A builder of factory robots needs a family of five laser-guided mobile robots for indoor plants, where parts now travel by hand cart. A low carrier and a tall carrier bring loads. A mobile manipulator with one arm and a two-armed humanoid work at benches about 900 mm high. A heavy platform with an industrial arm handles large parts, and its arm works only while it is parked.

Floors are dry but not flat. All robots share aisles with people, so they must detect them on every side and have stop buttons within reach. The low carrier need only drive and turn on the spot; the other four must also shift sideways to line up. On the two small robots with arms, a wheel drive must be exchangeable with the arm in place.

This is middle-priced industrial equipment: uptime counts for more than the last saving. The maker runs a sheet-metal and machine shop with a mill of moderate size, and the volume will not pay for moulds or dies.

| Need | Target or limit |
|---|---|
| Volume | 60 of each robot a year |
| Load on each carrier | 300 kg |
| Load in hand | manipulator 5 kg, humanoid 3 kg an arm, heavy arm 50 kg |
| Reach to the wrist centre | from the shoulder 700 and 500 mm; heavy arm 1,700 mm from its upright axis |
| Speed | small robots 0.9 m/s, heavy 0.7 m/s |
| Small robots' footprint, arms excluded | 750 x 1,050 mm |
| Heavy platform's footprint, arm excluded | 1,450 x 1,950 mm |
| Deck height | low carrier up to 300 mm, tall carrier 370 to 460 mm |
| Uneven floor | driven wheels stay loaded with one 10 mm low |
| Mass | small robots 270 kg each, heavy 2,300 kg |
| Battery and dock | 48 V |
| Tool faces | ISO 9409-1-50-4-M6; heavy arm ISO 9409-1-100-6-M8 |

**Design reasoning**

**1. Three chassis carry five robots**

One chassis for all would make the low carrier as large as the heavy platform. Five would waste the shop's fixtures. I use three: low, base and heavy. The tall carrier, manipulator and humanoid share the base, and the last two share a cabinet with its top at 802 mm. That puts their shoulders 1,012 and 1,251 mm up, above a 900 mm bench.

The low carrier cannot use the base. The base's electrics stand on its middle plate, and the contactor box there ends at 258 mm. Under a 300 mm deck 31 mm would remain, while a 9.5 mm battery lead needs 36 mm to turn. So its electrics stand on the floor plate.

**2. Driven wheels follow the floor**

- **Low carrier:** two driven wheels and four casters. On a rigid frame a driven wheel would hang over a dip. Each therefore shares a rocker with a rear caster, pivoted 130 mm behind the wheel. Of 410 kg, centred, each driven wheel gets about 92 kg and each caster 57 kg. The 2 mm stop gap at 52 mm allows 13 mm over the 340 mm between wheel and caster, but the frame tips after a sinking wheel, which leaves 9 mm.
- **The other four:** mecanum wheels move them sideways. Steered drives would need a second motor at each wheel. The front axle is locked and the rear one rocks on a pin, by 13 mm across the base's wheels and 25 mm across the heavy ones.

Braking at 1.5 m/s² sets wheel torque:

| Chassis | Needed at each wheel | Rated |
|---|---|---|
| Low | 410 x 1.5 / 2 x 0.08 = 25 N m | 30 N m |
| Base, tall carrier | 440 x 1.5 / 4 x 0.10 = 17 N m | 30 N m |
| Heavy | 2,050 x 1.5 / 4 x 0.153 = 118 N m | 280 N m |

The base's free rear axle puts its tipping edge 103 mm beside its middle. How hard it may brake sideways must be worked out.

**3. The heavy platform stands on jacks to work**

With its rear axle free, the platform rests on three points, and the tipping edge passes 265 mm beside its middle. Wheels pushed out to the 1,450 mm limit would give only 330 mm. Four jacks give 477 mm. Each runs down until it bears 1.5 kN, so the wheels stay loaded too.

**4. One joint construction serves both light arms and the waist**

A direct motor for the manipulator's shoulder would have to give 150 N m; the frameless motor that fits gives 2.7. A 100:1 strain-wave reducer, with 75% reaching the output, makes up the difference. A planetary unit with 3 arcmin of play would move the fingertips 1 mm.

Every joint has a hollow shaft, brake, two angle rings and its own board. In the arms, two joints at right angles share one cast housing. Power and bus run inside, so no cable hangs out to snag a person.

Level arm, load at the fingers; totals include estimated arm weights:

| Axis | Load alone, N m | Total, N m | Rated / peak |
|---|---|---|---|
| Manipulator shoulder | 5 kg x 9.81 x 1.14 m = 56 | 150 | 200 / 270 |
| its elbow | 5 x 9.81 x 0.76 = 37 | 70 | 135 / 204 |
| its wrist | 5 x 9.81 x 0.34 = 17 | 21 | 40 / 70 |
| Humanoid shoulder | 3 x 9.81 x 0.92 = 27 | 70 | 64 / 120 |
| its elbow | 3 x 9.81 x 0.67 = 20 | 39 | 40 / 70 |
| its wrist | 3 x 9.81 x 0.34 = 10 | 14 | 14 / 36 |
| its waist pitch | torso leaning, both arms forward | 210 | 280 / 430 |

The humanoid's shoulder passes its rating at full stretch. Its brake holds 0.6 x 160 = 96 N m, so the controller lets it take every long hold there; the hands cannot correct their place meanwhile. A larger joint would add weight at both shoulders. This stays open, see item 7.

**5. The heavy arm uses oil-filled cycloidal reducers**

They take shock, and carry their links on their own main bearings. The flat fifth axis alone has a strain-wave unit, belt-driven from a motor set back in the fork.

- **Second axis:** 50 kg x 9.81 x 1.97 m = 966 N m. The arm itself adds an estimated 1,600 to 2,500, against 3,300 rated and 8,000 peak.
- **Third:** 50 kg x 9.81 x 1.10 m = 540 N m before the forearm's own weight, against 1,200 rated.
- **Fifth:** 50 kg at the tool face is 86 N m, against 200.
- **Fourth and sixth:** 190 and 110 N m hold 50 kg up to 0.39 and 0.22 m off their axes.

The first axis alone has a hard stop: a lever that swings over, so the axis keeps its full turn. A crash brings about 1,550 J; the buffer can take 65 kN x 30 mm = 1,950 J, and is then replaced.

**6. Electrics and cables**

At 48 V the heavy arm's 8 kW would mean over 160 A through moving cables. An inverter on the platform makes 400 V instead, and the arm's cables pass its second and third axes in conduit loops. Manipulator and humanoid carry a second battery at the back of the cabinet, where it offsets the arm or torso in front.

Two 275° scanners look out from opposite corners. Buttons, scanners and, on the small robots, bumper strips reach the safety unit in two channels; it brakes on a ramp, then removes torque.

**Making 60 of each**

- **Frames, skins, most brackets:** S235 steel, laser-cut, bent, welded and powder-coated. Skins are 1.52 mm, or 2.28 on the heavy platform. Welded seams have a 0.1 mm fit-up gap.
- **Carrier decks:** 9.53 mm aluminium 6061 on four posts. With 3 kN on the centre line, 412 N m over a 900 mm width gives an average of 30 MPa, against 240 at yield. The peak at the posts, and with the load at one end, must be worked out.
- **Housings and links:** sand-cast A356, with 2° draft on drawn faces and milled seats. The heavy foot, turret and lower arm are iron; from the elbow out the castings are aluminium, to spare the second axis.
- **Large pieces:** turret and turntable are separate, as are wrist tube and fork, to suit the mill. Its travels must be asked of the maker, as the lower arm is one piece 1,138 mm long.
- **Shafts, cans, flanges, adapters:** turned; the motor shafts' bearing seats are ground.
- **Caps, shells, button wells:** printed resin, which needs no mould.
- **Bought:** gear motors, wheels, reducers, motors, brakes, bearings, batteries, scanners, cameras, controllers, jacks, tool changers and grippers.

**Assembly and service**

1. Weld and coat the frames.
2. Fit the wheel drives. On the base each axle hangs in a cradle, which four M8 screws hold from below. With the robot on blocks it comes down with both wheels, under the arm.
3. Fit batteries, then the middle plate with its scanners. Electrics stand on the low carrier's floor plate, the base's middle plate and the heavy deck.
4. Build each joint on the bench. Screw the cabinet to its deck, fit its battery, and lower the cabinet top with the first joints on it.
5. Join modules and links from foot to wrist, latching the loom into couplings in the hubs.
6. Stack the heavy arm link by link.
7. Slide on the two halves of the heavy platform's belt last; they come off without moving the deck.

**Check against the brief**

| Target | Verdict |
|---|---|
| Carriers, 300 kg | wheel torque met, 25 and 17 of 30 N m; deck not shown until its peak stress is known (item 10); to be tested |
| Manipulator, 5 kg | met by estimate, 150 of 200 N m |
| Humanoid, 3 kg an arm | not met yet, see item 7: at full stretch the shoulder needs 70 N m against 64 rated, so its brake, which holds 96, takes long holds, and the hands cannot correct their place meanwhile; elbow and wrist have no margin |
| Heavy arm, 50 kg | not met yet, see items 1 and 3 at the end: long level holds may pass 3,300 N m, and some moves can lift the platform's rear; to be tested |
| Reach | met: 800, 575 and 1,941 mm against 700, 500 and 1,700 |
| Speed | met: 1.0 m/s low, 1.26 base (both 0.9 asked), 0.8 heavy (0.7) |
| Small footprint | met: 676 x 956 mm of 750 x 1,050 |
| Heavy footprint | met: 1,296 x 1,736 mm over buttons and aerial, of 1,450 x 1,950 |
| Deck heights | met: 264 (up to 300) and 416 mm (370 to 460) with mats |
| 10 mm floor | met on the four with mecanum wheels, about 13 mm at least; missed on the low carrier, 9 mm, where a front caster may also lift |
| Mass | estimated 110, 140, 200, 230 and 2,000 kg; missed on the humanoid, as rough sums of the pieces come nearer 260 for the manipulator and 280 for the humanoid, 10 over the limit, with the manipulator too close to call (item 2 lightens both); to be weighed |
| Sideways travel | met on the four; the low carrier turns on the spot |
| Drive exchange under the arm | met on both small robots: four screws free each axle |
| Detection all round | missed on the heavy platform: its scanners look out over 348 mm up, above a person lying down (item 8); the others to be tested |
| Heavy arm only while parked | not shown: the safety unit must hold off its torque until all jacks bear (item 9) |
| Stop buttons within reach | missed: they are on both sides of each robot, but at 229 to 503 mm a person must stoop; manipulator and humanoid have one at 717 mm, but only in front |
| 48 V, tool faces | met, except that the heavy flange is 116 mm across where the standard has 125 |
| Cost | not costed; quotes needed |

Other weak spots: the drive's 8,000 N m on the heavy second axis may be used only with the arm stretched forward, or the platform's rear can lift. Its outer axes rely on safe software limits. The manipulator's arm can reach its own cabinet, so the controller must keep it away. Both stay open: the drive rack is specified with safe torque-off only, and these limits and zones must be safety-rated (item 9).

**To do next**

The model that follows has none of these changes yet. All ten hold up its release.

1. **Heavy second axis:** work out the torque that tips the platform in each pose, and hold the drive below it by a safety-rated limit. Some moves will slow down.
2. **Humanoid's mass:** make the whole cabinet and its battery tray of aluminium; work out the saving, the stiffness and, as less weight then stands behind the torso, whether the robot still stays down when it brakes.
3. **Heavy arm:** add up its pieces, the gripper and the load's overhang past the tool face. Above 3,300 - 966 = 2,334 N m the lower arm must be aluminium, though less stiff.
4. **Stop buttons:** add some at hand height: on posts at two opposite corners of each carrier's deck, on both sides of the cabinets and on the heavy platform's housing. Work out how the posts stand on a deck that carries 300 kg, and how much room they leave for the load.
5. **Low carrier:** open the rockers' stop gap to 2.5 mm, which allows 9 x 2.5 / 2 = 11 mm.
6. **Heavy tool flange:** turn it to 125 mm.
7. **Humanoid's arms:** add up the pieces, and fit the next reducer size where elbow or wrist passes its rating. Ask the buyer if locked hands will do; if not, the shoulder needs size 25.
8. **Heavy platform's scanners:** bring their plane under 200 mm, the height of ISO 3691-4's lying test body.
9. **Arms' safety functions:** specify a drive rack and a manipulator controller with safety-rated limits and zones. Wire a load signal from each jack to the safety unit, which has none yet.
10. **Deck and sideways braking:** work out the carrier decks' peak stress, and thicken them if it comes near yield. Work out how hard each robot on the base may brake sideways, and keep its ramp below that.

design.py (build123d, millimetres) builds the pieces and their assembly, and ends with product, the parts list, where each made piece names the folder of its shop programs. Part 1 of 7:

FILE: design.py
"""A family of five laser-guided mobile robots, standing side by side.

A: low carrier. B: tall carrier. C: mobile manipulator. D: dual-arm humanoid. E: heavy platform with an industrial arm.
B, C and D share one base; C and D share the cabinet, the joint cartridges and the gripper.
"""
import math
from collections import defaultdict
from contextlib import contextmanager
from functools import cache

from build123d import *


class Sizes:
    """A set of named sizes; `like` is another set that it starts from."""

    def __init__(self, like=None, **sizes):
        self.__dict__.update(vars(like) if like else {}, **sizes)


# ---------------------------------------------------------------- standard sizes
PITCH = {3: 0.5, 4: 0.7, 5: 0.8, 6: 1, 8: 1.25, 10: 1.5, 12: 1.75, 16: 2, 20: 2.5}
CLEAR = {3: 3.4, 4: 4.5, 5: 5.5, 6: 6.6, 8: 9, 10: 11, 12: 13.5, 16: 17.5, 20: 22}
HEAD = {3: 5.5, 4: 7, 5: 8.5, 6: 10, 8: 13, 10: 16, 12: 18, 16: 24, 20: 30}  # ISO 4762
SPOT = {3: 6.5, 4: 8, 5: 9.5, 6: 11, 8: 14.5, 10: 17.5, 12: 19.5, 16: 26, 20: 33}  # counterbores and spot faces
SUNK = 2.24  # head of an ISO 10642 screw, in diameters
WELD_NUT = {6: (10, 5), 8: (14, 6.5), 12: (19, 9.5)}  # DIN 928: across flats, height
PLAY, PRESS, GLUE = 0.05, 0.06, 0.06  # on the diameter: pilots and pins, pressed bushes, bonded seats
# Cap screws are of class 12.9, the others of 10.9, under zinc flake; all but those of covers are set with medium threadlocker.
SEAM = 0.1  # fit-up gap of a welded seam
DRAFT = 2  # degrees, on castings
SPOT_FACE = 2  # how far a screw's seat is cut into a cast face
BEND = 3.3  # a cable's bending radius, in diameters

# ---------------------------------------------------------------- where the five stand
LINE_UP = {"A": (-2767, 360), "B": (-1615, 355), "C": (-495, 450), "D": (667, 450), "E": (2407, 444)}

# ---------------------------------------------------------------- wheel drives
SMALL_DRIVE = Sizes(motor=60, motor_length=138, wall=9.53, pilot=80, flange_d=112, flange=6, circle=98, screw=6, screws=4,
                    box_d=80, face=69, hub_d=60, hub_circle=42, hub_screw=8, hub_screws=4, spigot=24,
                    rated=30, peak=89, speed=720, holds=0.6, cable=9)  # 400 W, 1.27 N m, 25:1; 3 x 2.5 mm2
HEAVY_DRIVE = Sizes(motor=110, motor_length=290, wall=19.05, pilot=140, flange_d=190, flange=14, circle=165, screw=10, screws=6,
                    box_d=140, face=116, hub_d=120, hub_circle=90, hub_screw=12, hub_screws=6, spigot=50,
                    rated=280, peak=800, speed=300, holds=8, cable=18)  # 2 kW, 7.7 N m, 40:1; 3 x 16 mm2
SMALL_WHEEL = Sizes(d=200, width=76, inboard=60, web=8, drum=57, cheek=4, rollers=10, roller_d=34, roller_length=80, drive=SMALL_DRIVE)
HEAVY_WHEEL = Sizes(d=305, width=130, inboard=80, web=16, drum=84, cheek=8, rollers=8, roller_d=60, roller_length=136, drive=HEAVY_DRIVE)
TYRE = Sizes(d=160, width=48, inboard=32, web=8, drum=58, drive=SMALL_DRIVE)
CASTER = Sizes(d=75, width=52, trail=22, height=100, plate=90, plate_t=6, holes=72, screw=6, x=210, y=340, pad=6.35, room=68)
PIVOT = Sizes(d=16, head_d=22, head=4, groove_d=12, groove=1.35, tail=4, bush_d=22, collar_d=28, collar=3, float=0.5)
HEAVY_PIVOT = Sizes(PIVOT, d=20, head_d=28, head=6, tail=6, bush_d=25, collar_d=34)

# ---------------------------------------------------------------- vehicles: heights are from the floor, the front is -y
# scanner_body: diameter and height of a scanner above the middle plate, and how far its head reaches below the slot
BASE = Sizes(
    width=620, length=900, corner=50, skin=1.52, plate=4.76, floor=25, skirt=128, slot=183, cover=404, deck=9.53,
    inset=50, bevel=76, dip=20, ramp=(85, 140), band=30, scanner=(-256, -396), scanner_d=92, scanner_body=(100, 25, 0), camera=371,
    vents=(110, 228), bumper=(20, 45), bumper_out=28, bumper_gap=0.5, edge_lead=(170, 380), posts=(275, (-250, 250)), post_d=19.05, post_screw=8,
    wheel=SMALL_WHEEL, pivot=PIVOT, axle_y=240, axle=Sizes(half=150, width=120, sheet=4.76, low=42, high=135, stop=5, top=160, lock=110, screw=8),
    wall_half=160, flange=32, frame_x=120, frame_screw=6, battery=(0, 0), battery_size=(330, 240, 150), battery_screw=4)
LOW = Sizes(
    BASE, corner=45, skirt=172.5, slot=203, cover=252, inset=65, bevel=70, dip=0, band=18, scanner=(-265, -405), scanner_d=56, scanner_body=(80, 41, 12), camera=228,
    vents=(175, 137), bumper=(26, 51), bumper_gap=190, edge_lead=(100, 370),
    wheel=TYRE, wall_half=135, frame_x=100, wall_y=300, battery=(0, -170),
    rocker=Sizes(sheet=9.53, pivot_y=130, stop=2, belly=52, top=150, lug=50, hub_d=31.75, hub=50, hub_x=203, bush=16))
HEAVY = Sizes(
    width=1220, length=1680, corner=40, skin=2.28, plate=6.35, floor=40, skirt=346, slot=400, cover=557, deck=15.88,
    inset=55, bevel=100, dip=0, band=36, scanner=(-548, -778), scanner_d=92, scanner_body=(100, 40, 0), camera=523, arch=162, bay=(400, 300),
    posts=(440, (-720, -230, 230, 720)), post_d=50.8, post_screw=12,
    wheel=HEAVY_WHEEL, pivot=HEAVY_PIVOT, axle_y=615, axle=Sizes(half=410, width=230, sheet=6.35, low=70, high=225, stop=10, top=255, lock=330, screw=12),
    wall_half=430, flange=45, frame_x=350, frame_screw=12, battery=(0, 0), battery_size=(800, 340, 236), battery_screw=6)
# On the small base each axle hangs in a cradle under the floor plate. With the vehicle on blocks, four screws let it down with both wheels
CRADLE = Sizes(half=160, reach=112, plate=6.35, cheek=128, cheek_top=122, room=10, screw=8, screws=(135, (-97, 97)), wheel_play=3, corner=22)
SLOT_BEND = 3  # inside radius of the slot wall's corners
MAT = 2
HATCH = Sizes(left=-180, back=-296, low=266, high=394, gap=0.8, screw=4, screws=((-155, 376), (145, 376)))
DOOR = Sizes(width=440, height=300, z=601, lap=20, screw=4)  # in the back of a cabinet
BAY_DOOR = Sizes(half=200, low=50, high=298, lap=25, window=290, screw=6, screws=(188, (80, 270)))  # over the heavy battery
# Each half of the heavy platform's belt is held by its two lifting eyes and four screws, and slides off under the deck with its buttons and fittings.
# That bares the scanner behind it. backing: where two posts stand behind the front and behind the rear half
BELT = Sizes(gap=0.5, post=60, screw=4, screws=(16, (435, 530)), backing=(400, 260))
WINDOW = Sizes(width=84, height=19, ears=58)  # depth camera
VENT = Sizes(width=70, height=45, lip=3, depth=18, barb=0.5, rows=2, slot=3)
FAN = Sizes(VENT, width=150, height=150, lip=12, depth=60, rows=8, slot=5, x=400, z=800)  # in the back of the heavy platform
WELL = Sizes(side=84, wall=3, depth=26, flange=6)
BUTTON = Sizes(head_d=40, height=38, hole=22.5, thread=22)  # IEC 60947-5-1 mounting hole, 22.5 mm
SIDE_BUTTON, LOW_BUTTON, CABINET_BUTTON = (-350, 342), (-378, 229), (174, 717)
HEAVY_BUTTONS, HEAVY_SIDE_BUTTON, HEAVY_BUTTON_Z = 483, 680, 503
REAR_FITTINGS = (("Aerial", -190), ("Key switch", -110), ("Dock contact", -35), ("Dock contact", 35), ("Charging socket", 110))
SWITCH_STRIP = 4  # thickness of the switching strip behind a bumper
GUARD = Sizes(half=72, play=6, height=28, wall=2.5, flange=5)  # over the top of a wheel
RECESS = Sizes(width=48, depth=32)  # round a stop button of the low carrier
BAND_LEAD = 150  # where a light band takes its lead
WAYS = Sizes(plate=36, heavy=56, wall=24, deck=110, lead=8)  # cable holes with grommets
CABINET = Sizes(top=802, lid=12.7, ring=62, screw=6, screws=((-280, -380), (280, -380), (-280, -100), (280, -100), (-280, 380), (280, 380)), mount_y=-270, way=-120,
                bore=108, opening=(230, 370))
# The arms of C and D have a battery of their own. It stands at the back of the cabinet, where it offsets the arm or torso at the front
ARM_PACK = Sizes(battery=(0, 250), battery_size=(330, 240, 240), battery_screw=6, tray=(246, 30, 370), screw=6, screws=(239, (70, 330)), box=("Arm contactor", 0, 75, 0))
HOUSING = Sizes(front=867, rear=1086, step_y=-105, hollow=56, lid=15.88, arm_y=-470, tab=70, tab_screw=12, vent=(640, 845),
                feet=(565, (110, 760)), pad_d=90, pad=12.7, eye_y=580, eye_z=495, eye_thread=18, way=(0, 430), earth=(20, 560))
# A jack runs down until it bears 1.5 kN, so the wheels stay down and loaded; its stroke reaches 32 mm past a level floor. The rear pair stands in the side bays.
JACK = Sizes(x=520, y=290, side=96, low=100, high=320, foot_d=130, foot=22, ram_d=50, lift=58, stroke=90, speed=25, guide=188, ears=68, plate=12, screw=12, rows=(130, 270), wall=12.7, way=368,
             top_screw=6, top_screws=(60, 185, 270, 325, 380))
# The front pair stands behind the skirt, ahead of the front axle and of the arm's second axis; pad: half width, bottom, top; way: its cable's hole
FRONT_JACK = Sizes(JACK, x=360, side=80, foot_d=80, ears=28, rows=(250, 300), thread=20, pad=(70, 60, 375), way=(240, 342))
RISER = Sizes(sheet=12.7, top=25.4, half=145, reach=285, foot=70, screw=12, earth=(180, 215))

# Electrics in their cases, with two mounting ears each: length, width, height
BOXES = {"Controller": (150, 110, 55), "Wheel driver": (100, 70, 35), "Converter": (130, 90, 35), "Safety unit": (100, 60, 60),
         "Contactor": (90, 70, 70), "Arm contactor": (140, 80, 80), "Radio": (70, 50, 25), "Heavy wheel driver": (240, 160, 80), "Heavy contactor": (170, 160, 110),
         "Inverter": (420, 220, 180), "Arm drive rack": (480, 240, 320)}
EAR, EAR_T = 14, 3
BASE.electrics = [("Controller", -65, -240, 0), ("Wheel driver", 110, -240, 90), ("Wheel driver", 110, 240, 90), ("Converter", -65, 240, 0),
                  ("Safety unit", -65, 385, 0), ("Contactor", 75, 385, 0), ("Radio", 0, -365, 0)]
LOW.electrics = [("Controller", -72, 105, 0), ("Wheel driver", 100, 85, 0), ("Converter", -90, 230, 0), ("Safety unit", 100, 170, 0),
                 ("Contactor", 105, 250, 0), ("Radio", 18, 235, 90)]
HEAVY.electrics = [("Controller", 150, 430, 0), ("Heavy wheel driver", -380, 430, 0), ("Heavy wheel driver", 380, 430, 0), ("Converter", -380, 280, 0),
                   ("Safety unit", 380, 295, 0), ("Heavy contactor", -140, 270, 0), ("Radio", 200, 295, 0),
                   ("Inverter", 270, 650, 0), ("Arm drive rack", -260, 650, 0)]

# ---------------------------------------------------------------- joint cartridges: depths are from the output face
BOARD = Sizes(hole=12, t=1.6, posts=45, screw_hole=3.2, stand=9, tap=3, peg_d=3)
# Radii of the first row of pins of the motor's and the bus's Micro-Fit sockets; one or two rows of pins; places of the brake's and the safety socket.
# pins: the contacts of one phase; pegs: where the motor socket's pegs stand; notch: the width at which a housing lets the mated plugs and their leads pass.
# rings: across the output's and the motor's magnet ring. They lie one inside the other, both 2 mm from the board, and the motor ring's steel cup screens them from each other.
SMALL_BOARD = Sizes(BOARD, d=54, motor=15, bus=14.5, rows=1, brake=(14, 15.8), safety=(14.5, -15.5), pins=1, pegs=(0,), notch=18, rings=(22, 34))
LARGE_BOARD = Sizes(BOARD, d=70, motor=24.7, bus=24.2, rows=2, brake=(21, 21), safety=(20.5, -20.5), pins=4, pegs=(-5.35, 5.35), notch=22, rings=(27, 38))
MICRO_FIT = Sizes(peg=4.32, pegs=4.7, mouth=8.9, row=3, low=2.8)  # Micro-Fit 3.0, whose crimps take leads up to 1.85 across
RING_CUP = 4  # radial width of the motor ring's rim: the cup's wall and the magnet on it
# A motor's depths count from the reducer's back, into which its shaft reaches. Bearings, seals and bushes: bore, outside, width.
SMALL_MOTOR = Sizes(name="Small", kit="Small", board=SMALL_BOARD, flange=4, can_d=55, stator_d=50, stator_bore=29, stator=(4, 23), collar_d=20, rotor_bore=18,
                    reach=14.5, hub_d=15, front=(17, 26, 5), seal=(17, 23, 3), bearing=(15, 24, 5), bearing_at=24.5, rear=31, bush=(11, 12, 6), tube=(11.112, 1),
                    brake_d=54, disc_d=33, brake=10, shoulder=9, core=1.5, lead_d=5.5, lead_at=21, loop=33.5, bus=3)
LARGE_MOTOR = Sizes(name="Large", kit="Large", board=LARGE_BOARD, flange=6, can_d=86, stator_d=80, stator_bore=49, stator=(6, 30), collar_d=31, rotor_bore=28,
                    reach=18, hub_d=23, front=(25, 37, 7), seal=(25, 32, 4), bearing=(25, 37, 7), bearing_at=31.5, rear=40, bush=(17, 19, 8), tube=(17.462, 1.5),
                    brake_d=76, disc_d=36, brake=13, shoulder=12, core=1.7, lead_d=7.5, lead_at=25, loop=50, bus=4.4)
WIDE_MOTOR = Sizes(LARGE_MOTOR, name="Wide", can_d=106, stator_d=100, stator_bore=61, lead_at=43)  # its leads pass outside the brake
BUSH_PLAY = 0.15  # of a tube bush as sold; pressing closes its bore by 0.07, and it runs with 0.08, or 0.05 when hot
BUSH_STOP = 0.25  # height of the shoulder behind a bush in the motor shaft
FRONT_AT = 3  # how far the front bearing stands into the reducer
# The small motor gives 0.54 N m at 4 A and 1 N m at its board's 7.5 A. At their board's 24 A the others give 3.6 N m: the large one is rated 1.8 N m at 12 A,
# the wide one 2.7 N m at 18 A. 75% reach the output. rated and peak are that, or the reducer's limit for average and for peak torque where this is less.
# holds is the brake's torque, which through the ratio stays under the reducer's peak limit.
# Diameter, length and wave generator are those of the hat-shaped strain wave units of each size; their maker drills the bolt circles to order.
GEAR_14 = Sizes(size=14, name="14", motor=SMALL_MOTOR, d=70, length=23.5, wave=35, circle=63, screw=3, screws=4,
                out_d=53, out_circle=43, out_screw=5, out_screws=4, spigot=24, pin=(4, 12, 22.5), ratio=100, rated=14, peak=36, holds=0.3)
GEAR_17 = Sizes(GEAR_14, size=17, name="17", d=80, length=26.5, wave=42, circle=70, screw=4, out_d=60, rated=40, peak=70, holds=0.6)
GEAR_20 = Sizes(GEAR_17, size=20, name="20", d=90, length=29, wave=49, circle=80, screws=6, out_d=70, out_screws=8, pin=(4, 12, 0), ratio=160, rated=64, peak=120)
GEAR_25 = Sizes(size=25, name="25", motor=LARGE_MOTOR, d=110, length=34, wave=61, circle=99, screw=5, screws=6,
                out_d=87, out_circle=58, out_screw=6, out_screws=8, spigot=40, pin=(4, 12, 0), ratio=100, rated=135, peak=204, holds=2)
GEAR_32 = Sizes(GEAR_25, size=32, name="32", motor=WIDE_MOTOR, d=142, length=42, wave=80, circle=128, screw=6,
                out_d=114, out_circle=97, out_screws=6, spigot=74, rated=200, peak=270, holds=2.8)
WAIST_GEAR = Sizes(GEAR_32, name="32 slow", ratio=160, rated=280, peak=430)
YAW_GEAR = Sizes(GEAR_32, output="32 yaw", bolts=(15, 45, 135, 165, 195, 225, 315, 345), pin=(4, 12, 90))  # its output is drilled so that a driver passes the waist housing
PIN_OUT = 0.4  # share of a dowel that stands in a reducer's output; `pin` is its diameter, length and angle on the bolt circle
MOUNT_PIN = (6, 20)  # clocks an arm's foot, a shoulder ring or the pedestal
FLAT = 0.4  # depth of the motor shaft's flats under wave generator and brake hub
RIM = 4  # the reducer's bright rim, between housing and link
COUPLING = Sizes(d=17, length=26, bore=10, at=26)  # parts the bus in the hub of a link, and passes its pilot bore
SIGNALS = 4  # the bundle of CAN pair, logic supply and both torque-off channels

# ---------------------------------------------------------------- collaborative arms
# A module holds two joints: one in the barrel, `short` from the crossing, and one in the leg, `long` from it.
SHOULDER = Sizes(gear=GEAR_32, d=149, swell=6, short=100, long=185, back=100, edge=14, cut=44, slant=28, blend=12, wall=5)
ELBOW = Sizes(gear=GEAR_25, d=117, swell=4, short=78, long=150, back=86, edge=10, cut=57, slant=17, blend=10, wall=4.5)
WRIST = Sizes(gear=GEAR_17, d=88, swell=3, short=70, long=118, back=62, edge=8, cut=38, slant=18, blend=7, wall=4)
SMALL_SHOULDER = Sizes(gear=GEAR_20, d=98, swell=4, short=84, long=118, back=76, edge=14, cut=32, slant=29, blend=9, wall=4)
SMALL_WRIST = Sizes(gear=GEAR_14, d=77, swell=3, short=62, long=116, back=55, edge=7, cut=34, slant=18, blend=6, wall=3.5)
CAP_WALL, CAP_SEAT, LINK_FLOOR, LINK_LIP = 2.5, 4, 11, 8
# Hubs: diameter, inner and outer face, cap. Beams: rows of height, two sides, half depth.
UPPER_ARM = Sizes(length=380, wall=4.5,
                  hubs=(Sizes(gear=GEAR_32, d=144, face=-100, out=-188, cap=132), Sizes(gear=GEAR_25, d=114, face=-78, out=-148, cap=96)),
                  beam=((20, -183, -105, 60), (130, -190, -103, 54), (250, -178, -95, 48), (365, -143, -83, 46)))
SMALL_UPPER_ARM = Sizes(length=250, wall=4,
                        hubs=(Sizes(gear=GEAR_20, d=96, face=-84, out=-134, cap=76), Sizes(gear=GEAR_17, d=86, face=-70, out=-122, cap=76)),
                        beam=((12, -130, -88, 40), (90, -133, -86, 37), (170, -130, -81, 35), (240, -118, -74, 35)))
FOREARM = Sizes(length=420, wall=4, root=Sizes(gear=GEAR_25, d=113, top=46, slant=22, cap=96), start=ELBOW.long,
                hub=Sizes(gear=GEAR_17, d=86, face=70, out=126, cap=76),
                beam=((14, 0, 44, 28), (45, 34, 96, 40), (85, 62, 126, 40), (130, 76, 142, 38), (190, 80, 142, 36), (260, 75, 121, 34)))
SMALL_FOREARM = Sizes(length=325, wall=3.5, root=Sizes(gear=GEAR_17, d=87, top=42, slant=18, cap=76), start=WRIST.long,
                      hub=Sizes(gear=GEAR_14, d=79, face=62, out=108, cap=76),
                      beam=((13, 0, 33, 22), (40, 28, 76, 32), (72, 52, 101, 32), (108, 65, 115, 31), (150, 69, 117, 30), (198, 66, 104, 29)))
ARM_FOOT = Sizes(d=156, height=25, circle=132, screw=8, screws=4)
SHOULDER_RING = Sizes(d=144, height=22, circle=124, screw=6, angles=(65, 115, 245, 295))
TOOL_FLANGE = Sizes(d=76, base=8, nose_d=63, height=18, circle=50, screw=6, recess_d=31.5, recess=6, dowel=6)  # ISO 9409-1-50-4-M6
CHANGER = Sizes(d=63, half=24)
GRIPPER = Sizes(base_d=75, base=26, width=84, depth=56, height=88, outer=(32, 62), inner=(14, 74), link=72, link_w=13, link_t=18, pin=6,
                open=36, shut=-3, finger=62, pad_t=9, finger_w=26, rubber=2, rubber_length=38)

# ---------------------------------------------------------------- torso of D: heights are from the floor
PEDESTAL = Sizes(d=175, face=884, light=836, light_w=5, light_t=2.5, circle=156, screw=8, cone_top=908, cone_d=115, lead=79)
# The waist housing's column stands on the cone, piloted, dowelled and held by six screws from below: by friction alone they carry 470 N m
# way: the cable hole's diameter, its lean, and the height over the column's foot at which it crosses the yaw axis.
WAIST = Sizes(column_d=84, axis=1030, d=140, cradle_d=144, face=54, back=-27, circle=58, screw=8, screws=6, grip=12, pilot=40, spigot=4, pocket=30, bore=30, way=(18, 35, 7),
              belly_half=80, belly_r=75, belly_edge=22, belly_screws=(28, 48), belly_seat=2)
SPINE = Sizes(plate=12.7, thick=15.88, top_screw=8, hub_d=114, width=60, low=1187, high=1315, half=142, depth=72, screw=6, rows=45, shoulder_z=1251)
CHEST = Sizes(half=149, depth=98, low=1137, shoulder=1316, top=1346, top_half=108, edge=12, wall=3, notch=(47, 1186), strap=(85, 28, 1285, 10),
              rib_low=1053, rib_half=(122, 139), rib_depth=(86, 92), recess=(40, 80, 1161), lead=1140, collar=(68, 48, 1373), chin=(33, 1360), screws=(56, 59))
NECK = Sizes(d=46, pan=56, tilt=78, output=5, hub_d=30, hub_circle=20, case_circle=36, tilt_z=1406, half=52, sheet=4.76, fork_r=18, pin=8, coil=38)
HELMET = Sizes(half=70, front=-80, back=72, brow=1471, top=1590, wall=2.5, eye=1491, shelf=1504, screws=((-15, 5), (25, 5)),
               chin=((1393, 24, -60), (1412, 42, -72), (1440, 57, -78), (1470.5, 69, -80)), jaw_back=-36, ear_top=1647, ear=7.94,
               lug=6, lug_screws=((-14, 1453), (4, 1453)))

# ---------------------------------------------------------------- industrial arm of E
CLUSTER = (15, 40, 140, 165, 195, 220, 320, 345)  # an output's bolt holes in two groups
# room is the length of a reducer's input stage, and bolt that of the screws through its flange.
BIG_GEAR = Sizes(d=290, seat=36, body_d=240, rear=106, room=48, circle=268, screw=10, screws=12, bolt=40,
                 out_d=244, out_circle=216, out_screw=12, bolts=CLUSTER, spigot=80, pin=(10, 30, 90))
MID_GEAR = Sizes(BIG_GEAR, d=236, seat=28, body_d=196, rear=86, circle=218, screw=8, bolt=30, out_d=196, out_circle=168, out_screw=10, spigot=70)
SMALL_GEAR = Sizes(d=122, seat=20, body_d=94, rear=64, room=34, circle=108, screw=6, screws=8, bolt=20,
                   out_d=84, out_circle=44, out_screw=8, bolts=range(30, 360, 60), spigot=20, pin=(4, 10, 0))
PILOT = 14  # length of the bore that pilots a reducer
SERVO_60 = Sizes(side=60, length=105, circle=70, screw=5, pilot=50, shaft=14, reach=26, cap_d=50, lead=3)
SERVO_80 = Sizes(side=80, length=130, circle=90, screw=6, pilot=70, shaft=19, reach=40, cap_d=56, lead=16)
SERVO_100 = Sizes(side=100, length=190, circle=115, screw=8, pilot=80, shaft=22, reach=40, cap_d=70, lead=20)
SERVO_130 = Sizes(side=130, length=172, circle=145, screw=8, pilot=110, shaft=24, reach=40, cap_d=70, lead=20)
SERVO_180 = Sizes(side=180, length=215, circle=200, screw=12, pilot=114.3, shaft=35, reach=40, cap_d=72, lead=20, pad=(56, 7))  # pad: side and height of the flange under its main plug
AXIS_1 = Sizes(BIG_GEAR, servo=SERVO_100, offset=64, way=28, ratio=150, rated=760, peak=2280, speed=120)
AXIS_2 = Sizes(BIG_GEAR, servo=SERVO_180, offset=0, way=0, bolts=range(15, 360, 30), ratio=150, rated=3300, peak=8000, speed=90)
AXIS_3 = Sizes(MID_GEAR, servo=SERVO_130, offset=0, way=0, ratio=130, rated=1200, peak=3000, speed=100)
AXIS_4 = Sizes(MID_GEAR, servo=SERVO_80, offset=52, way=20, ratio=100, rated=190, peak=570, speed=140)
# The fifth axis: a motor in the fork's bridge, a toothed belt (HTD 5M) under the cover, and a flat hollow strain wave reducer in the cheek
# 1.9 N m x 36/24 x 100, of which 70% reach the output; the peak is the reducer's limit.
AXIS_5 = Sizes(d=126, flange=11, body_d=104, circle=116, screw=6, screws=8, out_d=70, out_back=-14.2, way=20, shaft_bore=24, shaft_d=34, servo=SERVO_60, ratio=100, rated=200, peak=400, speed=130,
               teeth=(36, 24), pitch=5, pulley=(12, 24), belt=(9, 2), plate=4.76, plate_screws=[(x, side * 39) for x in (88, 122) for side in (-1, 1)], plate_way=(140, 14),
               spigot=32, spigot_length=4, pin=(6, 20), pin_at=29)
# The sixth motor's cable passes the fast input shaft in a sleeve that turns with the slow output, and whose brim covers the pulley
SLEEVE = Sizes(d=22, bore=17, brim_d=63, brim=1.5, gap=1, mouth=4)
CABLE_CLAMP = Sizes(x=106, length=16, half=14, height=21, centre=14, cable=6, screw=3, screws=9)  # on the motor plate
AXIS_6 = Sizes(SMALL_GEAR, servo=SERVO_60, offset=0, way=0, ratio=80, rated=110, peak=230, speed=220)
FOOT = Sizes(half=200, front=-200, back=400, flange=28, low_d=376, top_d=352, top=214, wall=14, lid=30, screw=20,
             bolts=[(s * 172, y) for s in (-1, 1) for y in (-172, 150, 260, 370)], box=(150, 385, 210), lobes=(25, 155, 205, 335), lobe_top=176,
             pins=[(s * 172, y) for s in (-1, 1) for y in (-125, 315)], pin_d=8.5, dowels=((180, 205), (-135, -178)),
             panel=(112, 270, 370, 215))  # the milled pad on the box: half width, front, back, height
FRAME_PIN = (12, 40)  # locates the foot on the riser, and the turret on the turntable
BASE_SOCKET = Sizes(x=78, y=325, side=56, flange=4, hole=40, screw=5, screws=22, hood_d=46, hood=44, cable=22, way=490)
# The hard stop of the first axis. The dog swings a lever over against one of two buffers, which leaves the axis 2 degrees past each half turn
# A crash at full speed with 50 kg at full reach brings 950 J, and the drive's peak torque 600 J more. The buffer, which lies nearly in line with the dog and stands
# on a lug of the foot, takes them by crumpling 24 mm while the axis runs on 14 degrees; it is then replaced.
HARD_STOP = Sizes(dog_d=50, dog=33, dog_at=175, shank_d=40, shank=36, pivot=290, length=130, tip_d=24, hub_d=52, thick=31.75, swing=23,
                  pin_d=25, pin=40, sunk=8, screw=20, thread=27, head_d=36, head=16)  # the pin: ISO 7379
BUFFER = Sizes(d=30, length=50, cap=5, along=90, z=230, screw=8, stud=12, lug=(36, -27, 20, 247))  # lug: thickness, its two sides, top
CONDUIT = Sizes(d=28, clamp=165, bush_d=42.6, bush=16, strap=55, strap_screws=103)  # carries the cables of the outer axes past the second and the third
TURRET = Sizes(disc_d=440, disc=38.1, offset=145, axis=277, ring_d=310, face=-58, back=8, buttress=135, screw=16,
               stand=((-54, -68, 82, 5, 213), (-25, -72, 84, 6, 217), (20, -68, 78, 4.5, 209), (135, -26, 52, 2, 159)),
               pocket=((-30, 50), (78, 126), (-100, 116)), toe=(-85, 58, 76), web=(10, 120),
               screws=((-44, -186), (-24, -135), (-24, -84), (50, -140), (105, -132)), post=(-222, 20), right_post=(225, 0), post_screws=14, lobe=(255, 55),
               dowels=((20, -100), (75, -165)))
LOWER_ARM = Sizes(length=870, wall=12, floor=31,
                  hubs=(Sizes(gear=AXIS_2, d=304, face=-94, out=-232), Sizes(gear=AXIS_3, d=232, face=-126, out=-262)),
                  beam=((50, -225, -100, 128), (200, -243, -104, 116), (330, -273, -134, 98), (480, -295, -170, 88), (650, -298, -177, 84), (835, -256, -133, 92)),
                  lugs=((-126, -98, 100, 160, 112), (-176, -138, 795, 830, 120)), bosses=((290, -288), (580, -312)), tooling=54, boss_d=56, ports=((-203, 330), (-237, 650)), port_d=48)
ELBOW_CASE = Sizes(offset=220, face=150, ring_d=240, back=-44, barrel_d=244, tail=-40, wall=12, box=(190, 380, 60), pad=128,
                   lug=(-80, -56, -165, 18), ribs=(44, 64, 9), tab=(24, 11), bosses=(35, 145), boss_d=30)
WRIST_FORK = Sizes(length=750, flange_d=244, flange=22, tooling=216, root_d=144, tube_d=108, wall=8, bridge_d=116, gap=68, out=100, cheek_d=138,
                   rib=(110, 170, 6), joint=440, socket=50, socket_d=92, spigot_d=91.85, socket_screw=10, idle_back=76, motor_at=180, circle=116, screw=8, trunnion_bore=72)
BELT_COVER = Sizes(height=36, wall=3, edge=4, pockets=(85, 150, 195), pocket=(28, 48, 3), screw=4, seat=6, screws=[(x, side * y) for x, y in ((62, 56), (218, 38)) for side in (-1, 1)])
WRIST_BODY = Sizes(half=62, d=126, nose_d=122, nose=138, wall=12, floor=17, circle=50, screw=8, screws=8, bearing=(40, 68, 15), reach=175)
HEAVY_FLANGE = Sizes(d=116, height=17, circle=100, screw=8, holes=6, recess_d=63, recess=11, dowel=8)  # ISO 9409-1-100-6-M8
BRACKET = 6.35
ELBOW_CLAMP = (20, -62)
SOCKET_BRACKET = (3.04, 115, 48)  # thickness, height, shelf
SADDLE_SEAT = 10

POSE_C = (0, -38, 87, 0, 41, 56)
POSE_LEFT, POSE_RIGHT = (-26, 21, 73, 117, -5, 32), (22, -27, -62, -122, 15, -70)
POSE_E = (0, -35, 143, -90, 0, 0)


# ================================================================ features that many pieces share
UP, DOWN = (Align.CENTER, Align.CENTER, Align.MIN), (Align.CENTER, Align.CENTER, Align.MAX)
CUT = Mode.SUBTRACT
TURN = Rot(0, 0, 180)


def sin(degrees):
    return math.sin(math.radians(degrees))


def cos(degrees):
    return math.cos(math.radians(degrees))


def tan(degrees):
    return math.tan(math.radians(degrees))


def polar(d, angles):
    return [(d / 2 * cos(a), d / 2 * sin(a)) for a in angles]


def circle_of(d, count, start=None):
    """Evenly spaced places on a bolt circle; by default they straddle the x axis."""
    return polar(d, [(180 / count if start is None else start) + 360 * k / count for k in range(count)])


def corners(x, ys):
    return [(side * x, y) for y in ys for side in (-1, 1)]


def facing(origin, normal, across=None):
    """The plane through origin that looks along normal."""
    return Plane(origin, x_dir=across or ((0, 1, 0) if abs(normal[0]) > 0.9 else (1, 0, 0)), z_dir=normal)


def level(z):
    return Plane.XY.offset(z)


def under(z):
    return facing((0, 0, z), (0, 0, -1))


def from_below(spots):
    """Places of the plan as a plane that looks down has them."""
    return [(x, -y) for x, y in spots]


def outline(points):
    """A sketch through corners (x, y); a corner (x, y, radius) is rounded."""
    if sum(a[0] * b[1] - b[0] * a[1] for a, b in zip(points, [*points[1:], points[0]])) < 0:
        points = points[::-1]
    spans = []
    for before, point, after in zip([points[-1], *points], points, [*points[1:], points[0]]):
        corner, radius = Vector(*point[:2]), point[2] if len(point) > 2 else 0
        back, on = ((Vector(*p[:2]) - corner).normalized() for p in (before, after))
        half = back.get_angle(on) / 2
        middle = corner + (back + on).normalized() * radius * (1 / sin(half) - 1) if radius else corner
        spans.append((corner + back * radius / tan(half), middle, corner + on * radius / tan(half)))
    with BuildSketch(mode=Mode.PRIVATE) as sketch:
        with BuildLine():
            for (start, middle, end), (following, _, _) in zip(spans, [*spans[1:], spans[0]]):
                if start != end:
                    ThreePointArc(start, middle, end)
                if end != following:
                    Line(end, following)
        make_face()
    return sketch.sketch


def rectangle(x0, x1, y0, y1, radius=0):
    return outline([(x0, y0, radius), (x1, y0, radius), (x1, y1, radius), (x0, y1, radius)])


def strip(path, t, radius):
    """The section of a bent sheet: path runs along one face, the metal lies to its left, radius is inside the bends."""
    points = [Vector(p) for p in path]
    ways = [(b - a).normalized() for a, b in zip(points, points[1:])]
    near, far = [], []
    for point, before, after in zip(points, [ways[0], *ways], [*ways, ways[-1]]):
        bend = before.cross(after).Z
        other = point + Vector(0, 0, 1).cross(before + after) * (t / (1 + before.dot(after)))
        near.append((point.X, point.Y, 0 if abs(bend) < 1e-6 else radius + t * (bend > 0)))
        far.append((other.X, other.Y, 0 if abs(bend) < 1e-6 else radius + t * (bend < 0)))
    return outline(near + far[::-1])


def spin(points, plane=Plane.XY, mode=Mode.ADD):
    """Revolves a profile of (radius, height) about the plane's normal."""
    revolve(plane * (Plane.XZ * outline(points)), Axis(plane.origin, plane.z_dir), mode=mode)


def ring(d, bore, z0, z1, plane=Plane.XY, mode=Mode.ADD):
    spin([(bore / 2, z0), (d / 2, z0), (d / 2, z1), (bore / 2, z1)], plane, mode)


def prism(sketch, plane, z0, z1, mode=Mode.ADD):
    extrude(plane.offset(z0) * sketch, z1 - z0, dir=plane.z_dir, mode=mode)


def block(x0, x1, y0, y1, z0, z1, mode=Mode.ADD):
    prism(rectangle(*sorted((x0, x1)), *sorted((y0, y1))), Plane.XY, *sorted((z0, z1)), mode)


def drafted(sketch, plane, below, above, mode=Mode.ADD):
    """A cast body that narrows both ways from its parting plane."""
    for length in (below, above):
        if length:
            extrude(plane * sketch, length, taper=DRAFT, mode=mode)


def holes(plane, spots, d, depth, above=0):
    """Round holes that go `depth` into the plane, and clear `above` it."""
    with Locations(*[plane.location * Pos(x, y, above) for x, y in spots]):
        Cylinder(d / 2, depth + above, align=DOWN, mode=CUT)


def screw_holes(seat, spots, d, grip, above):
    """Clearance holes under counterbores; seat is the plane that the heads bear on."""
    holes(seat, spots, CLEAR[d], grip)
    holes(seat, spots, SPOT[d], 0, above)


def thread_depth(d):
    """How deep a blind hole is drilled for 1.5 d of thread."""
    return round(1.5 * d + 4 * PITCH[d])


def window_slot(grow=0.0):
    with BuildSketch(mode=Mode.PRIVATE) as sketch:
        SlotOverall(WINDOW.width + grow, WINDOW.height + grow)
    return sketch.sketch


def oval(z, x0, x1, half):
    """A full oval across z; its two halves lean in from the parting at y = 0."""
    sides = []
    for side in (1, -1):
        rise = [(math.copysign(abs(cos(a)) ** 0.72, cos(a)), abs(sin(a)) ** 0.72) for a in (0, 14, 34, 60, 90, 120, 146, 166, 180)]
        points = [((x0 + x1) / 2 + side * u * ((x1 - x0) / 2 - tan(DRAFT) * half * v), side * half * round(v, 6), z) for u, v in rise]
        ways = [Vector(-side * tan(DRAFT), way * side, 0).normalized() for way in (1, -1)]
        sides.append(Edge.make_spline(points, ways))
    return Face(Wire(sides))


def beam(rows, wall=0.0):
    """The sections of a sculpted beam; with a wall, those of the room inside it."""
    sections = []
    for k, (z, x0, x1, half) in enumerate(rows):
        before, after = rows[max(k - 1, 0)], rows[min(k + 1, len(rows) - 1)]
        left, right = (wall * math.hypot(1, (after[i] - before[i]) / (after[0] - before[0])) for i in (1, 2))
        sections.append(oval(z, x0 + left, x1 - right, half - wall))
    return sections


# ================================================================ standard parts
@cache
def make_cap_screw(d, length):
    with BuildPart() as screw:
        ring(HEAD[d], 0, 0, d)
        ring(d, 0, -length, 0)
        with BuildSketch(level(d)):
            RegularPolygon(0.4 * d, 6, major_radius=False)
        extrude(amount=-0.55 * d, mode=CUT)
    return screw.part


@cache
def make_button_screw(d, length):
    with BuildPart() as screw:
        spin([(0, -length), (d / 2, -length), (d / 2, 0), (0.95 * d, 0), (0.95 * d, 0.1 * d), (0.8 * d, 0.33 * d), (0.42 * d, 0.55 * d), (0, 0.55 * d)])
        with BuildSketch(level(0.55 * d)):
            RegularPolygon(0.3 * d, 6, major_radius=False)
        extrude(amount=-0.35 * d, mode=CUT)
    return screw.part


@cache
def make_sunk_screw(d, length):
    with BuildPart() as screw:
        spin([(0, -length), (d / 2, -length), (d / 2, (1 - SUNK) * d / 2), (SUNK * d / 2, 0), (0, 0)])
        with BuildSketch():
            RegularPolygon(0.31 * d, 6, major_radius=False)
        extrude(amount=-0.4 * d, mode=CUT)
    return screw.part


@cache
def make_nut(d, sides, flats, height):
    with BuildPart() as nut:
        with BuildSketch():
            RegularPolygon(flats / 2, sides, major_radius=False, rotation=180 / sides)
            Circle(d / 2, mode=CUT)
        extrude(amount=height)
    return nut.part


@cache
def make_grommet(hole, t, wall=3):
    """Snaps into a plate t thick, whose face is z = 0."""
    r, bore = hole / 2 - 0.1, hole / 2 - wall
    with BuildPart() as grommet:
        spin([(bore, 2.5, 1), (r + 4, 2.5, 1), (r + 4, 0), (r, 0), (r, -t - 0.1), (r + 0.7, -t - 0.1), (r - 0.5, -t - 2.5), (bore, -t - 2.5, 1)])
    return grommet.part


@cache
def make_earth_lug():
    """A ring terminal for M6 with its toothed washer; the barrel stands upright."""
    with BuildPart() as lug:
        prism(rectangle(-6, 6, -6, 15, 5.9), Plane.XY, 0, 1.5)
        ring(7, 0, 0, 12, facing((0, 11, 0), (0, 0, 1)))
        holes(level(1.5), [(0, 0)], 6.4, 1.5)
    return lug.part


@cache
def make_ring(d, bore, height):
    """Spacers, bearing rings, magnet rings and other plain rings."""
    with BuildPart() as part:
        ring(d, bore, 0, height)
    return part.part


@cache
def make_bearing_ring(bearing, outer):
    """A ball bearing (bore, outside, width) is drawn as two rings; the balls count to the outer one."""
    bore, d, width = bearing
    race = bore + 0.32 * (d - bore)
    with BuildPart() as part:
        ring(*((d, race + 0.2) if outer else (race, bore)), 0, width)
    return part.part


@cache
def make_e_clip():
    """DIN 6799 for a groove of 12 mm."""
    with BuildPart() as clip:
        ring(23, PIVOT.groove_d, 0, 1.3)
        prism(outline([(-5.1, 0), (5.1, 0), (7, -12), (-7, -12)]), Plane.XY, 0, 1.3, CUT)
    return clip.part


# ================================================================ vehicles: places that several pieces share
def floor_top(v):
    return v.floor + v.plate


def mid_top(v):
    return v.slot + v.plate


def deck_top(v):
    return v.cover + v.deck


def plan(v, inside=0.0):
    """The outline of a vehicle, or one that lies so far inside it."""
    with BuildSketch(mode=Mode.PRIVATE) as sketch:
        RectangleRounded(v.width - 2 * inside, v.length - 2 * inside, v.corner - inside)
    return sketch.sketch


def slot_path(v, grow=0.0):
    """Half of the slot wall's outer face: past one scanner, along the front and down the right side."""
    x, y, cut = v.width / 2 - v.inset + grow, v.length / 2 - v.inset + grow, v.bevel + (2 - math.sqrt(2)) * grow
    return [(-x, cut - y), (cut - x, -y), (x, -y), (x, y - cut)]


def slot_plan(v, grow):
    half = slot_path(v, grow)[1:]
    return outline([(side * x, side * y, SLOT_BEND + v.skin + max(grow, 0)) for side in (1, -1) for x, y in half])


def front_of(v, x, z):
    return facing((x, -v.length / 2, z), (0, -1, 0))


def side_of(v, side, y, z):
    return facing((side * v.width / 2, y, z), (side, 0, 0))


def back_of(v, x, z):
    return facing((x, v.length / 2, z), (0, 1, 0), (-1, 0, 0))


def rear_fitting(v, x):
    return back_of(v, x, {LOW: LOW_BUTTON[1], BASE: SIDE_BUTTON[1], HEAVY: HEAVY_BUTTON_Z}[v])


def wheel_face(v):
    """From the middle to the face that a wheel is screwed to."""
    drive = v.wheel.drive
    return (CASTER.x + v.rocker.sheet / 2 if v is LOW else v.axle.half + drive.wall) + drive.face


def axle_gap(v):
    """Between an axle and each of the walls that carry its pin."""
    return v.pivot.collar + v.pivot.float


def axle_bay(v):
    """From the middle of an axle to each of its bulkheads."""
    return v.axle.width / 2 + axle_gap(v) + (v.plate + CRADLE.room) * (v is BASE)


def cradle_spots():
    return [(x, y + way * BASE.axle_y) for way in (-1, 1) for x, y in corners(*CRADLE.screws)]


def bulkheads(v):
    """For each cross wall: the y of its plain face, and the way that its flange points."""
    if v is LOW:
        return [(-v.wall_y, -1), (v.wall_y, 1)]
    return [(y + way * axle_bay(v), way) for y in (-v.axle_y, v.axle_y) for way in (-1, 1)]


def flange_spots(v):
    return corners(v.frame_x, [0.68 * v.flange])


def frame_spots(v):
    return [(x, y + way * along) for y, way in bulkheads(v) for x, along in flange_spots(v)]


def box_screw(name):
    return 4 if BOXES[name][0] < 155 else 6


def box_spots(name, x, y, turn):
    return [(x + dx, y + dy) for dx, dy in circle_of(BOXES[name][0] + EAR, 2, turn)]


def battery_spots(v):
    length, width, _ = v.battery_size
    return [(v.battery[0] + x, v.battery[1] + y) for x, y in corners(length / 2 + EAR / 2 + 2, (-0.35 * width, 0.35 * width))]


def scanner_spots(v):
    """The ears of the front scanner, which point inward."""
    return polar(v.scanner_body[0] + 14, (20, 70))


def vent_planes(v):
    return [side_of(v, side, way * v.vents[0], v.vents[1]) for side in (-1, 1) for way in (-1, 1)]


def cable_holes(v):
    """Where the harness rises through the middle plate."""
    return {BASE: [(48, -v.axle_y), (48, v.axle_y)], LOW: [(0, 170)], HEAVY: [(0, -v.axle_y), (0, v.axle_y), (65, 0), (-65, 0)]}[v]


def band_leads(v):
    return [(side * BAND_LEAD, side * (v.inset - 2 - v.length / 2)) for side in (-1, 1)]


def edge_leads(v):
    """Where the leads of the two switching strips rise through the middle plate."""
    return [] if v is HEAVY else [(side * v.edge_lead[0], side * v.edge_lead[1]) for side in (-1, 1)]


def edge_lead_holes(v):
    for x, y in edge_leads(v):
        holes(facing((x, math.copysign(v.length / 2, y), v.bumper[1] - 7), (0, math.copysign(1, y), 0)), [(0, 0)], WAYS.lead, v.inset + 5)


def wheel_window():
    """Across and along, where the top of a wheel shows through the middle plate."""
    inner = wheel_face(BASE) - BASE.wheel.inboard
    return inner + BASE.wheel.width / 2, BASE.wheel.width / 2 + GUARD.play, GUARD.half


def wall_top_spots():
    """The screws that tie the side walls of the heavy platform to its middle plate."""
    return corners(HEAVY.wall_half + JACK.wall / 2, [way * y for way in (-1, 1) for y in JACK.top_screws])


def front_jack_y():
    return bulkheads(HEAVY)[0][0] - HEAVY.plate - FRONT_JACK.wall - FRONT_JACK.side / 2


def front_jack_spots():
    """The screws of both front jacks, in x and z."""
    k = FRONT_JACK
    return [(side * k.x + x, z) for side in (-1, 1) for x, z in corners(k.ears, k.rows)]


def foot_spots():
    return [(x, HOUSING.arm_y + y) for x, y in corners(RISER.half + RISER.foot / 2, (FOOT.front + 30, -20, 140, FOOT.back - 30))]


def wrap(v, z0, z1, y0=None, y1=None):
    """A skin round the vehicle with its seam at the back, or only the U between y0 and y1."""
    prism(plan(v), Plane.XY, z0, z1)
    prism(plan(v, v.skin), Plane.XY, z0, z1, CUT)
    if y0 is None:
        block(-SEAM / 2, SEAM / 2, 0, v.length, z0, z1, CUT)
    else:
        block(-v.width, v.width, y0, y1, z0, z1, Mode.INTERSECT)


def cut_out(plane, sketch):
    prism(sketch, plane, -10, 1, CUT)


def vent_hole(k=VENT):
    return rectangle(*[side * (size / 2 - k.lip + 0.2) for size in (k.width, k.height) for side in (-1, 1)], 1)


def fan_plane(side):
    return back_of(HEAVY, side * FAN.x, FAN.z)


def well_hole():
    return rectangle(*[side * (WELL.side / 2 + 0.3) for side in (-1, 1, -1, 1)], 4)


# ================================================================ vehicles: frame
@cache
def make_floor_plate(v):
    wheel = v.wheel
    with BuildPart() as plate:
        prism(plan(v, v.skin + SEAM), Plane.XY, v.floor, floor_top(v))
        top = level(floor_top(v))
        inner, outer = wheel_face(v) - wheel.inboard, wheel_face(v) - wheel.inboard + wheel.width
        reach = math.sqrt(wheel.d * (floor_top(v) + 14) - (floor_top(v) + 14) ** 2) + 4
        for side in (-1, 1):
            if v is LOW:
                cut_out(top, rectangle(*sorted((side * (CASTER.x - 14), side * (outer + 3))), -reach, reach, 4))
                holes(top, [(side * CASTER.x, -CASTER.y), (side * CASTER.x, CASTER.y)], 2 * CASTER.room, v.plate)
            elif v is BASE:  # an axle passes with its wheels
                bay, tyre = axle_bay(v) - 1, wheel.d / 2 + CRADLE.wheel_play
                quarter = [(inner - 6, bay, 4), (inner - 6, tyre, 4), (outer + 6, tyre, CRADLE.corner)]
                half = quarter + [(x, -y, r) for x, y, r in quarter[::-1]]
                cut_out(top, outline([(way * x, side * v.axle_y + way * y, r) for way in (1, -1) for x, y, r in half]))
            else:
                for y in (-v.axle_y, v.axle_y):
                    cut_out(top, rectangle(*sorted((side * (inner - 6), side * v.width)), y - reach, y + reach, 4))
                cut_out(top, rectangle(*sorted((side * (v.wall_half + JACK.wall + 8), side * v.width)), -v.bay[0], v.bay[0], 4))
                x, half = side * FRONT_JACK.x, FRONT_JACK.side / 2 + 2
                cut_out(top, rectangle(x - half, x + half, -v.length, front_jack_y() + half, 4))
        holes(top, battery_spots(v), v.battery_screw, v.plate)
        if v is BASE:
            holes(top, cradle_spots(), CLEAR[CRADLE.screw], v.plate)
        for box in v.electrics if v is LOW else []:
            holes(top, box_spots(*box), box_screw(box[0]), v.plate)
    return plate.part


@cache
def make_bulkhead(v):
    """A cross wall with its top flange toward +y. On the heavy platform a pair of them carries an axle on a pin."""
    with BuildPart() as wall:
        half = v.wall_half + JACK.wall * (v is HEAVY)
        prism(strip([(v.flange, v.slot), (0, v.slot), (0, floor_top(v))], v.plate, 1.3 * v.plate), Plane.YZ, -half, half)
        holes(level(v.slot), flange_spots(v), CLEAR[v.frame_screw], v.plate)
        if v is HEAVY:
            axle_holes(v, Plane.XZ)
            holes(Plane.XZ, front_jack_spots(), CLEAR[FRONT_JACK.screw], v.plate)
            holes(Plane.XZ, corners(FRONT_JACK.way[0], [FRONT_JACK.way[1]]), WAYS.wall, v.plate)
    return wall.part


def axle_holes(v, face):
    """For an axle's pin and the two screws that may lock it."""
    holes(face, [(0, v.wheel.d / 2)], v.pivot.d, v.plate)
    holes(face, corners(v.axle.lock, [v.wheel.d / 2]), CLEAR[v.axle.screw], v.plate)


@cache
def make_cradle_plate():
    """The floor plate rests on it; z = 0 is its top, and z runs down."""
    k, d, t = CRADLE, CRADLE.screw, CRADLE.plate
    with BuildPart() as plate:
        prism(rectangle(-k.half, k.half, -k.reach, k.reach, 8), Plane.XY, 0, t)
        holes(level(t), corners(*k.screws), CLEAR[d], t)
        with Locations(*[Pos(x, y, t) for x, y in corners(*k.screws)]):
            Cone(CLEAR[d] / 2, SUNK * d / 2, (SUNK * d - CLEAR[d]) / 2, align=DOWN, mode=CUT)
    return plate.part


@cache
def make_cradle_cheek():
    """Drawn in x and z."""
    v = BASE
    with BuildPart() as cheek:
        prism(outline([(-CRADLE.cheek, v.floor), (CRADLE.cheek, v.floor), (CRADLE.cheek, CRADLE.cheek_top, 10), (-CRADLE.cheek, CRADLE.cheek_top, 10)]), Plane.XY, 0, v.plate)
        axle_holes(v, level(v.plate))
    return cheek.part


@cache
def make_axle_channel(v):
    axle, half = v.axle, v.axle.width / 2
    with BuildPart() as channel:
        section = strip([(-half, axle.high), (-half, axle.low), (half, axle.low), (half, axle.high)], axle.sheet, 1.3 * axle.sheet)
        prism(section, Plane.YZ, -axle.half, axle.half)
        holes(Plane.XZ.offset(half), [(0, v.wheel.d / 2)], v.pivot.bush_d, axle.width)
        holes(Plane.XZ.offset(half), corners(axle.lock, [v.wheel.d / 2]), CLEAR[axle.screw], axle.width)
    return channel.part


def drive_seat(drive, plane, thickness):
    holes(plane, [(0, 0)], drive.pilot + 0.6, thickness)
    holes(plane, circle_of(drive.circle, drive.screws), drive.screw, thickness)


@cache
def make_axle_end(v):
    """Carries a gear motor; its lower edge is the stop of the rocking axle."""
    drive, centre = v.wheel.drive, v.wheel.d / 2
    with BuildPart() as plate:
        half, below = v.axle.width / 2 - 1, v.floor if v is BASE else floor_top(v)
        prism(rectangle(-half, half, below + v.axle.stop - centre, v.axle.top - centre, 6), Plane.XY, 0, drive.wall)
        drive_seat(drive, level(drive.wall), drive.wall)
    return plate.part


def pivot_span(v):
    """Over the two walls or lugs that a pivot pin passes."""
    p = v.pivot
    inner, wall = (v.rocker.hub, CASTER.pad) if v is LOW else (v.axle.width, v.plate)
    return inner + 2 * (p.collar + p.float + wall)


@cache
def make_pivot_pin(v):
    p, r, groove = v.pivot, (v.pivot.d - PLAY) / 2, -pivot_span(v) - v.pivot.float
    end = groove - p.groove - p.tail
    with BuildPart() as pin:
        spin([(0, p.head), (p.head_d / 2 - 0.5, p.head), (p.head_d / 2, p.head - 0.5), (p.head_d / 2, 0), (r, 0), (r, end + 1), (r - 1, end), (0, end)])
        ring(p.head_d, p.groove_d, groove - p.groove, groove, mode=CUT)
    return pin.part


@cache
def make_pivot_bush(p, length):
    r, bore = (p.bush_d + PRESS) / 2, (p.d + 0.04) / 2  # pressing closes the bore to its size
    with BuildPart() as bush:
        spin([(bore, p.collar - 0.5), (bore + 0.5, p.collar), (p.collar_d / 2, p.collar), (p.collar_d / 2, 0), (r, 0),
              (r, 0.8 - length), (r - 0.4, -length), (bore, -length)])
    return bush.part

@cache
def make_rocker():
    """Shares the load of one side of the low carrier between drive wheel and rear caster; drawn in y and z."""
    r, axle, seat = LOW.rocker, TYRE.d / 2, CASTER.height + CASTER.pad
    belly, end = floor_top(LOW) + r.stop, CASTER.y + CASTER.plate / 2
    with BuildPart() as rocker:
        prism(outline([(-60, 22, 22), (54, 22, 10), (64, belly + 6), (r.pivot_y - r.belly, belly), (r.pivot_y + r.belly, belly), (CASTER.y - CASTER.room - 12, seat, 12),
                       (end, seat), (end, seat + 22, 8), (r.pivot_y, r.top, 40), (-60, 140, 22)]), Plane.XY, 0, r.sheet)
        drive_seat(SMALL_DRIVE, facing((0, axle, r.sheet), (0, 0, 1)), r.sheet)
        holes(level(r.sheet), [(r.pivot_y, axle)], r.hub_d + 2 * SEAM, r.sheet)
    return rocker.part


@cache
def make_rocker_lug():
    """Carries the rocker's pin, and props the middle plate."""
    half, low, top = LOW.rocker.lug / 2, floor_top(LOW) - TYRE.d / 2, LOW.slot - TYRE.d / 2
    with BuildPart() as lug:
        prism(outline([(-half - 10, low), (half + 10, low), (half, top), (-half, top)]), Plane.XY, 0, CASTER.pad)
        holes(level(CASTER.pad), [(0, 0)], PIVOT.d, CASTER.pad)
    return lug.part


@cache
def make_caster_arm():
    """Reaches over a front caster of the low carrier, and props the middle plate; drawn in y and z."""
    seat, root, end = CASTER.height + CASTER.pad, -CASTER.y + CASTER.room + 8, -CASTER.y - CASTER.plate / 2
    with BuildPart() as arm:
        prism(outline([(root, floor_top(LOW)), (root + 150, floor_top(LOW)), (root + 24, LOW.slot), (root - 66, LOW.slot), (root - 66, LOW.rocker.top, 20),
                       (end, seat + 22, 8), (end, seat), (root, seat, 12)]), Plane.XY, 0, LOW.rocker.sheet)
    return arm.part


@cache
def make_caster_pad():
    with BuildPart() as pad:
        with BuildSketch():
            RectangleRounded(CASTER.plate + 4, CASTER.plate + 4, 6)
            with GridLocations(CASTER.holes, CASTER.holes, 2, 2):
                Circle(CASTER.screw / 2, mode=CUT)
        extrude(amount=CASTER.pad)
    return pad.part


@cache
def make_side_wall():
    """Carries a rear jack of the heavy platform, and is welded between the inner bulkheads; the battery slides through its window. Drawn in y and z."""
    half, flange, top = bulkheads(HEAVY)[2][0] - HEAVY.plate - SEAM, HEAVY.flange, HEAVY.slot
    with BuildPart() as wall:
        prism(outline([(-half, floor_top(HEAVY)), (half, floor_top(HEAVY)), (half, top - 18), (half - flange, top - 18), (half - flange, top),
                       (flange - half, top), (flange - half, top - 18), (-half, top - 18)]), Plane.XY, 0, JACK.wall)
        holes(facing((0, top, JACK.wall / 2), (0, 1, 0)), [(y, 0) for x, y in wall_top_spots() if x > 0], JACK.top_screw, thread_depth(JACK.top_screw) + 4)
        holes(level(JACK.wall), [(JACK.y + dy, z) for dy, z in corners(JACK.ears, JACK.rows)], JACK.screw, JACK.wall)
        holes(level(JACK.wall), [(JACK.y, JACK.way)], WAYS.wall, JACK.wall)
        prism(rectangle(BAY_DOOR.lap - BAY_DOOR.half, BAY_DOOR.half - BAY_DOOR.lap, 0, BAY_DOOR.window, 6), Plane.XY, 0, JACK.wall, CUT)
        holes(level(JACK.wall), corners(*BAY_DOOR.screws), BAY_DOOR.screw, JACK.wall)
    return wall.part


@cache
def make_jack_pad():
    """Stiffens the foremost bulkhead behind a front jack; drawn in x and z."""
    k, (half, low, top) = FRONT_JACK, FRONT_JACK.pad
    with BuildPart() as pad:
        prism(rectangle(-half, half, low, top, 6), Plane.XY, 0, k.wall)
        holes(level(k.wall), corners(k.ears, k.rows), CLEAR[k.screw], k.wall)
    return pad.part


@cache
def make_bay_door():
    k = BAY_DOOR
    with BuildPart() as door:
        prism(rectangle(-k.half, k.half, k.low, k.high, 6), Plane.XY, 0, HEAVY.skin)
        holes(level(HEAVY.skin), corners(*k.screws), CLEAR[k.screw], HEAVY.skin)
    return door.part


@cache
def make_bay_end():
    """Parts the jack bay from a wheel; drawn in x and z."""
    with BuildPart() as wall:
        prism(rectangle(HEAVY.wall_half + JACK.wall, HEAVY.width / 2 - HEAVY.skin - SEAM, floor_top(HEAVY), HEAVY.skirt - 10), Plane.XY, 0, HEAVY.plate)
    return wall.part
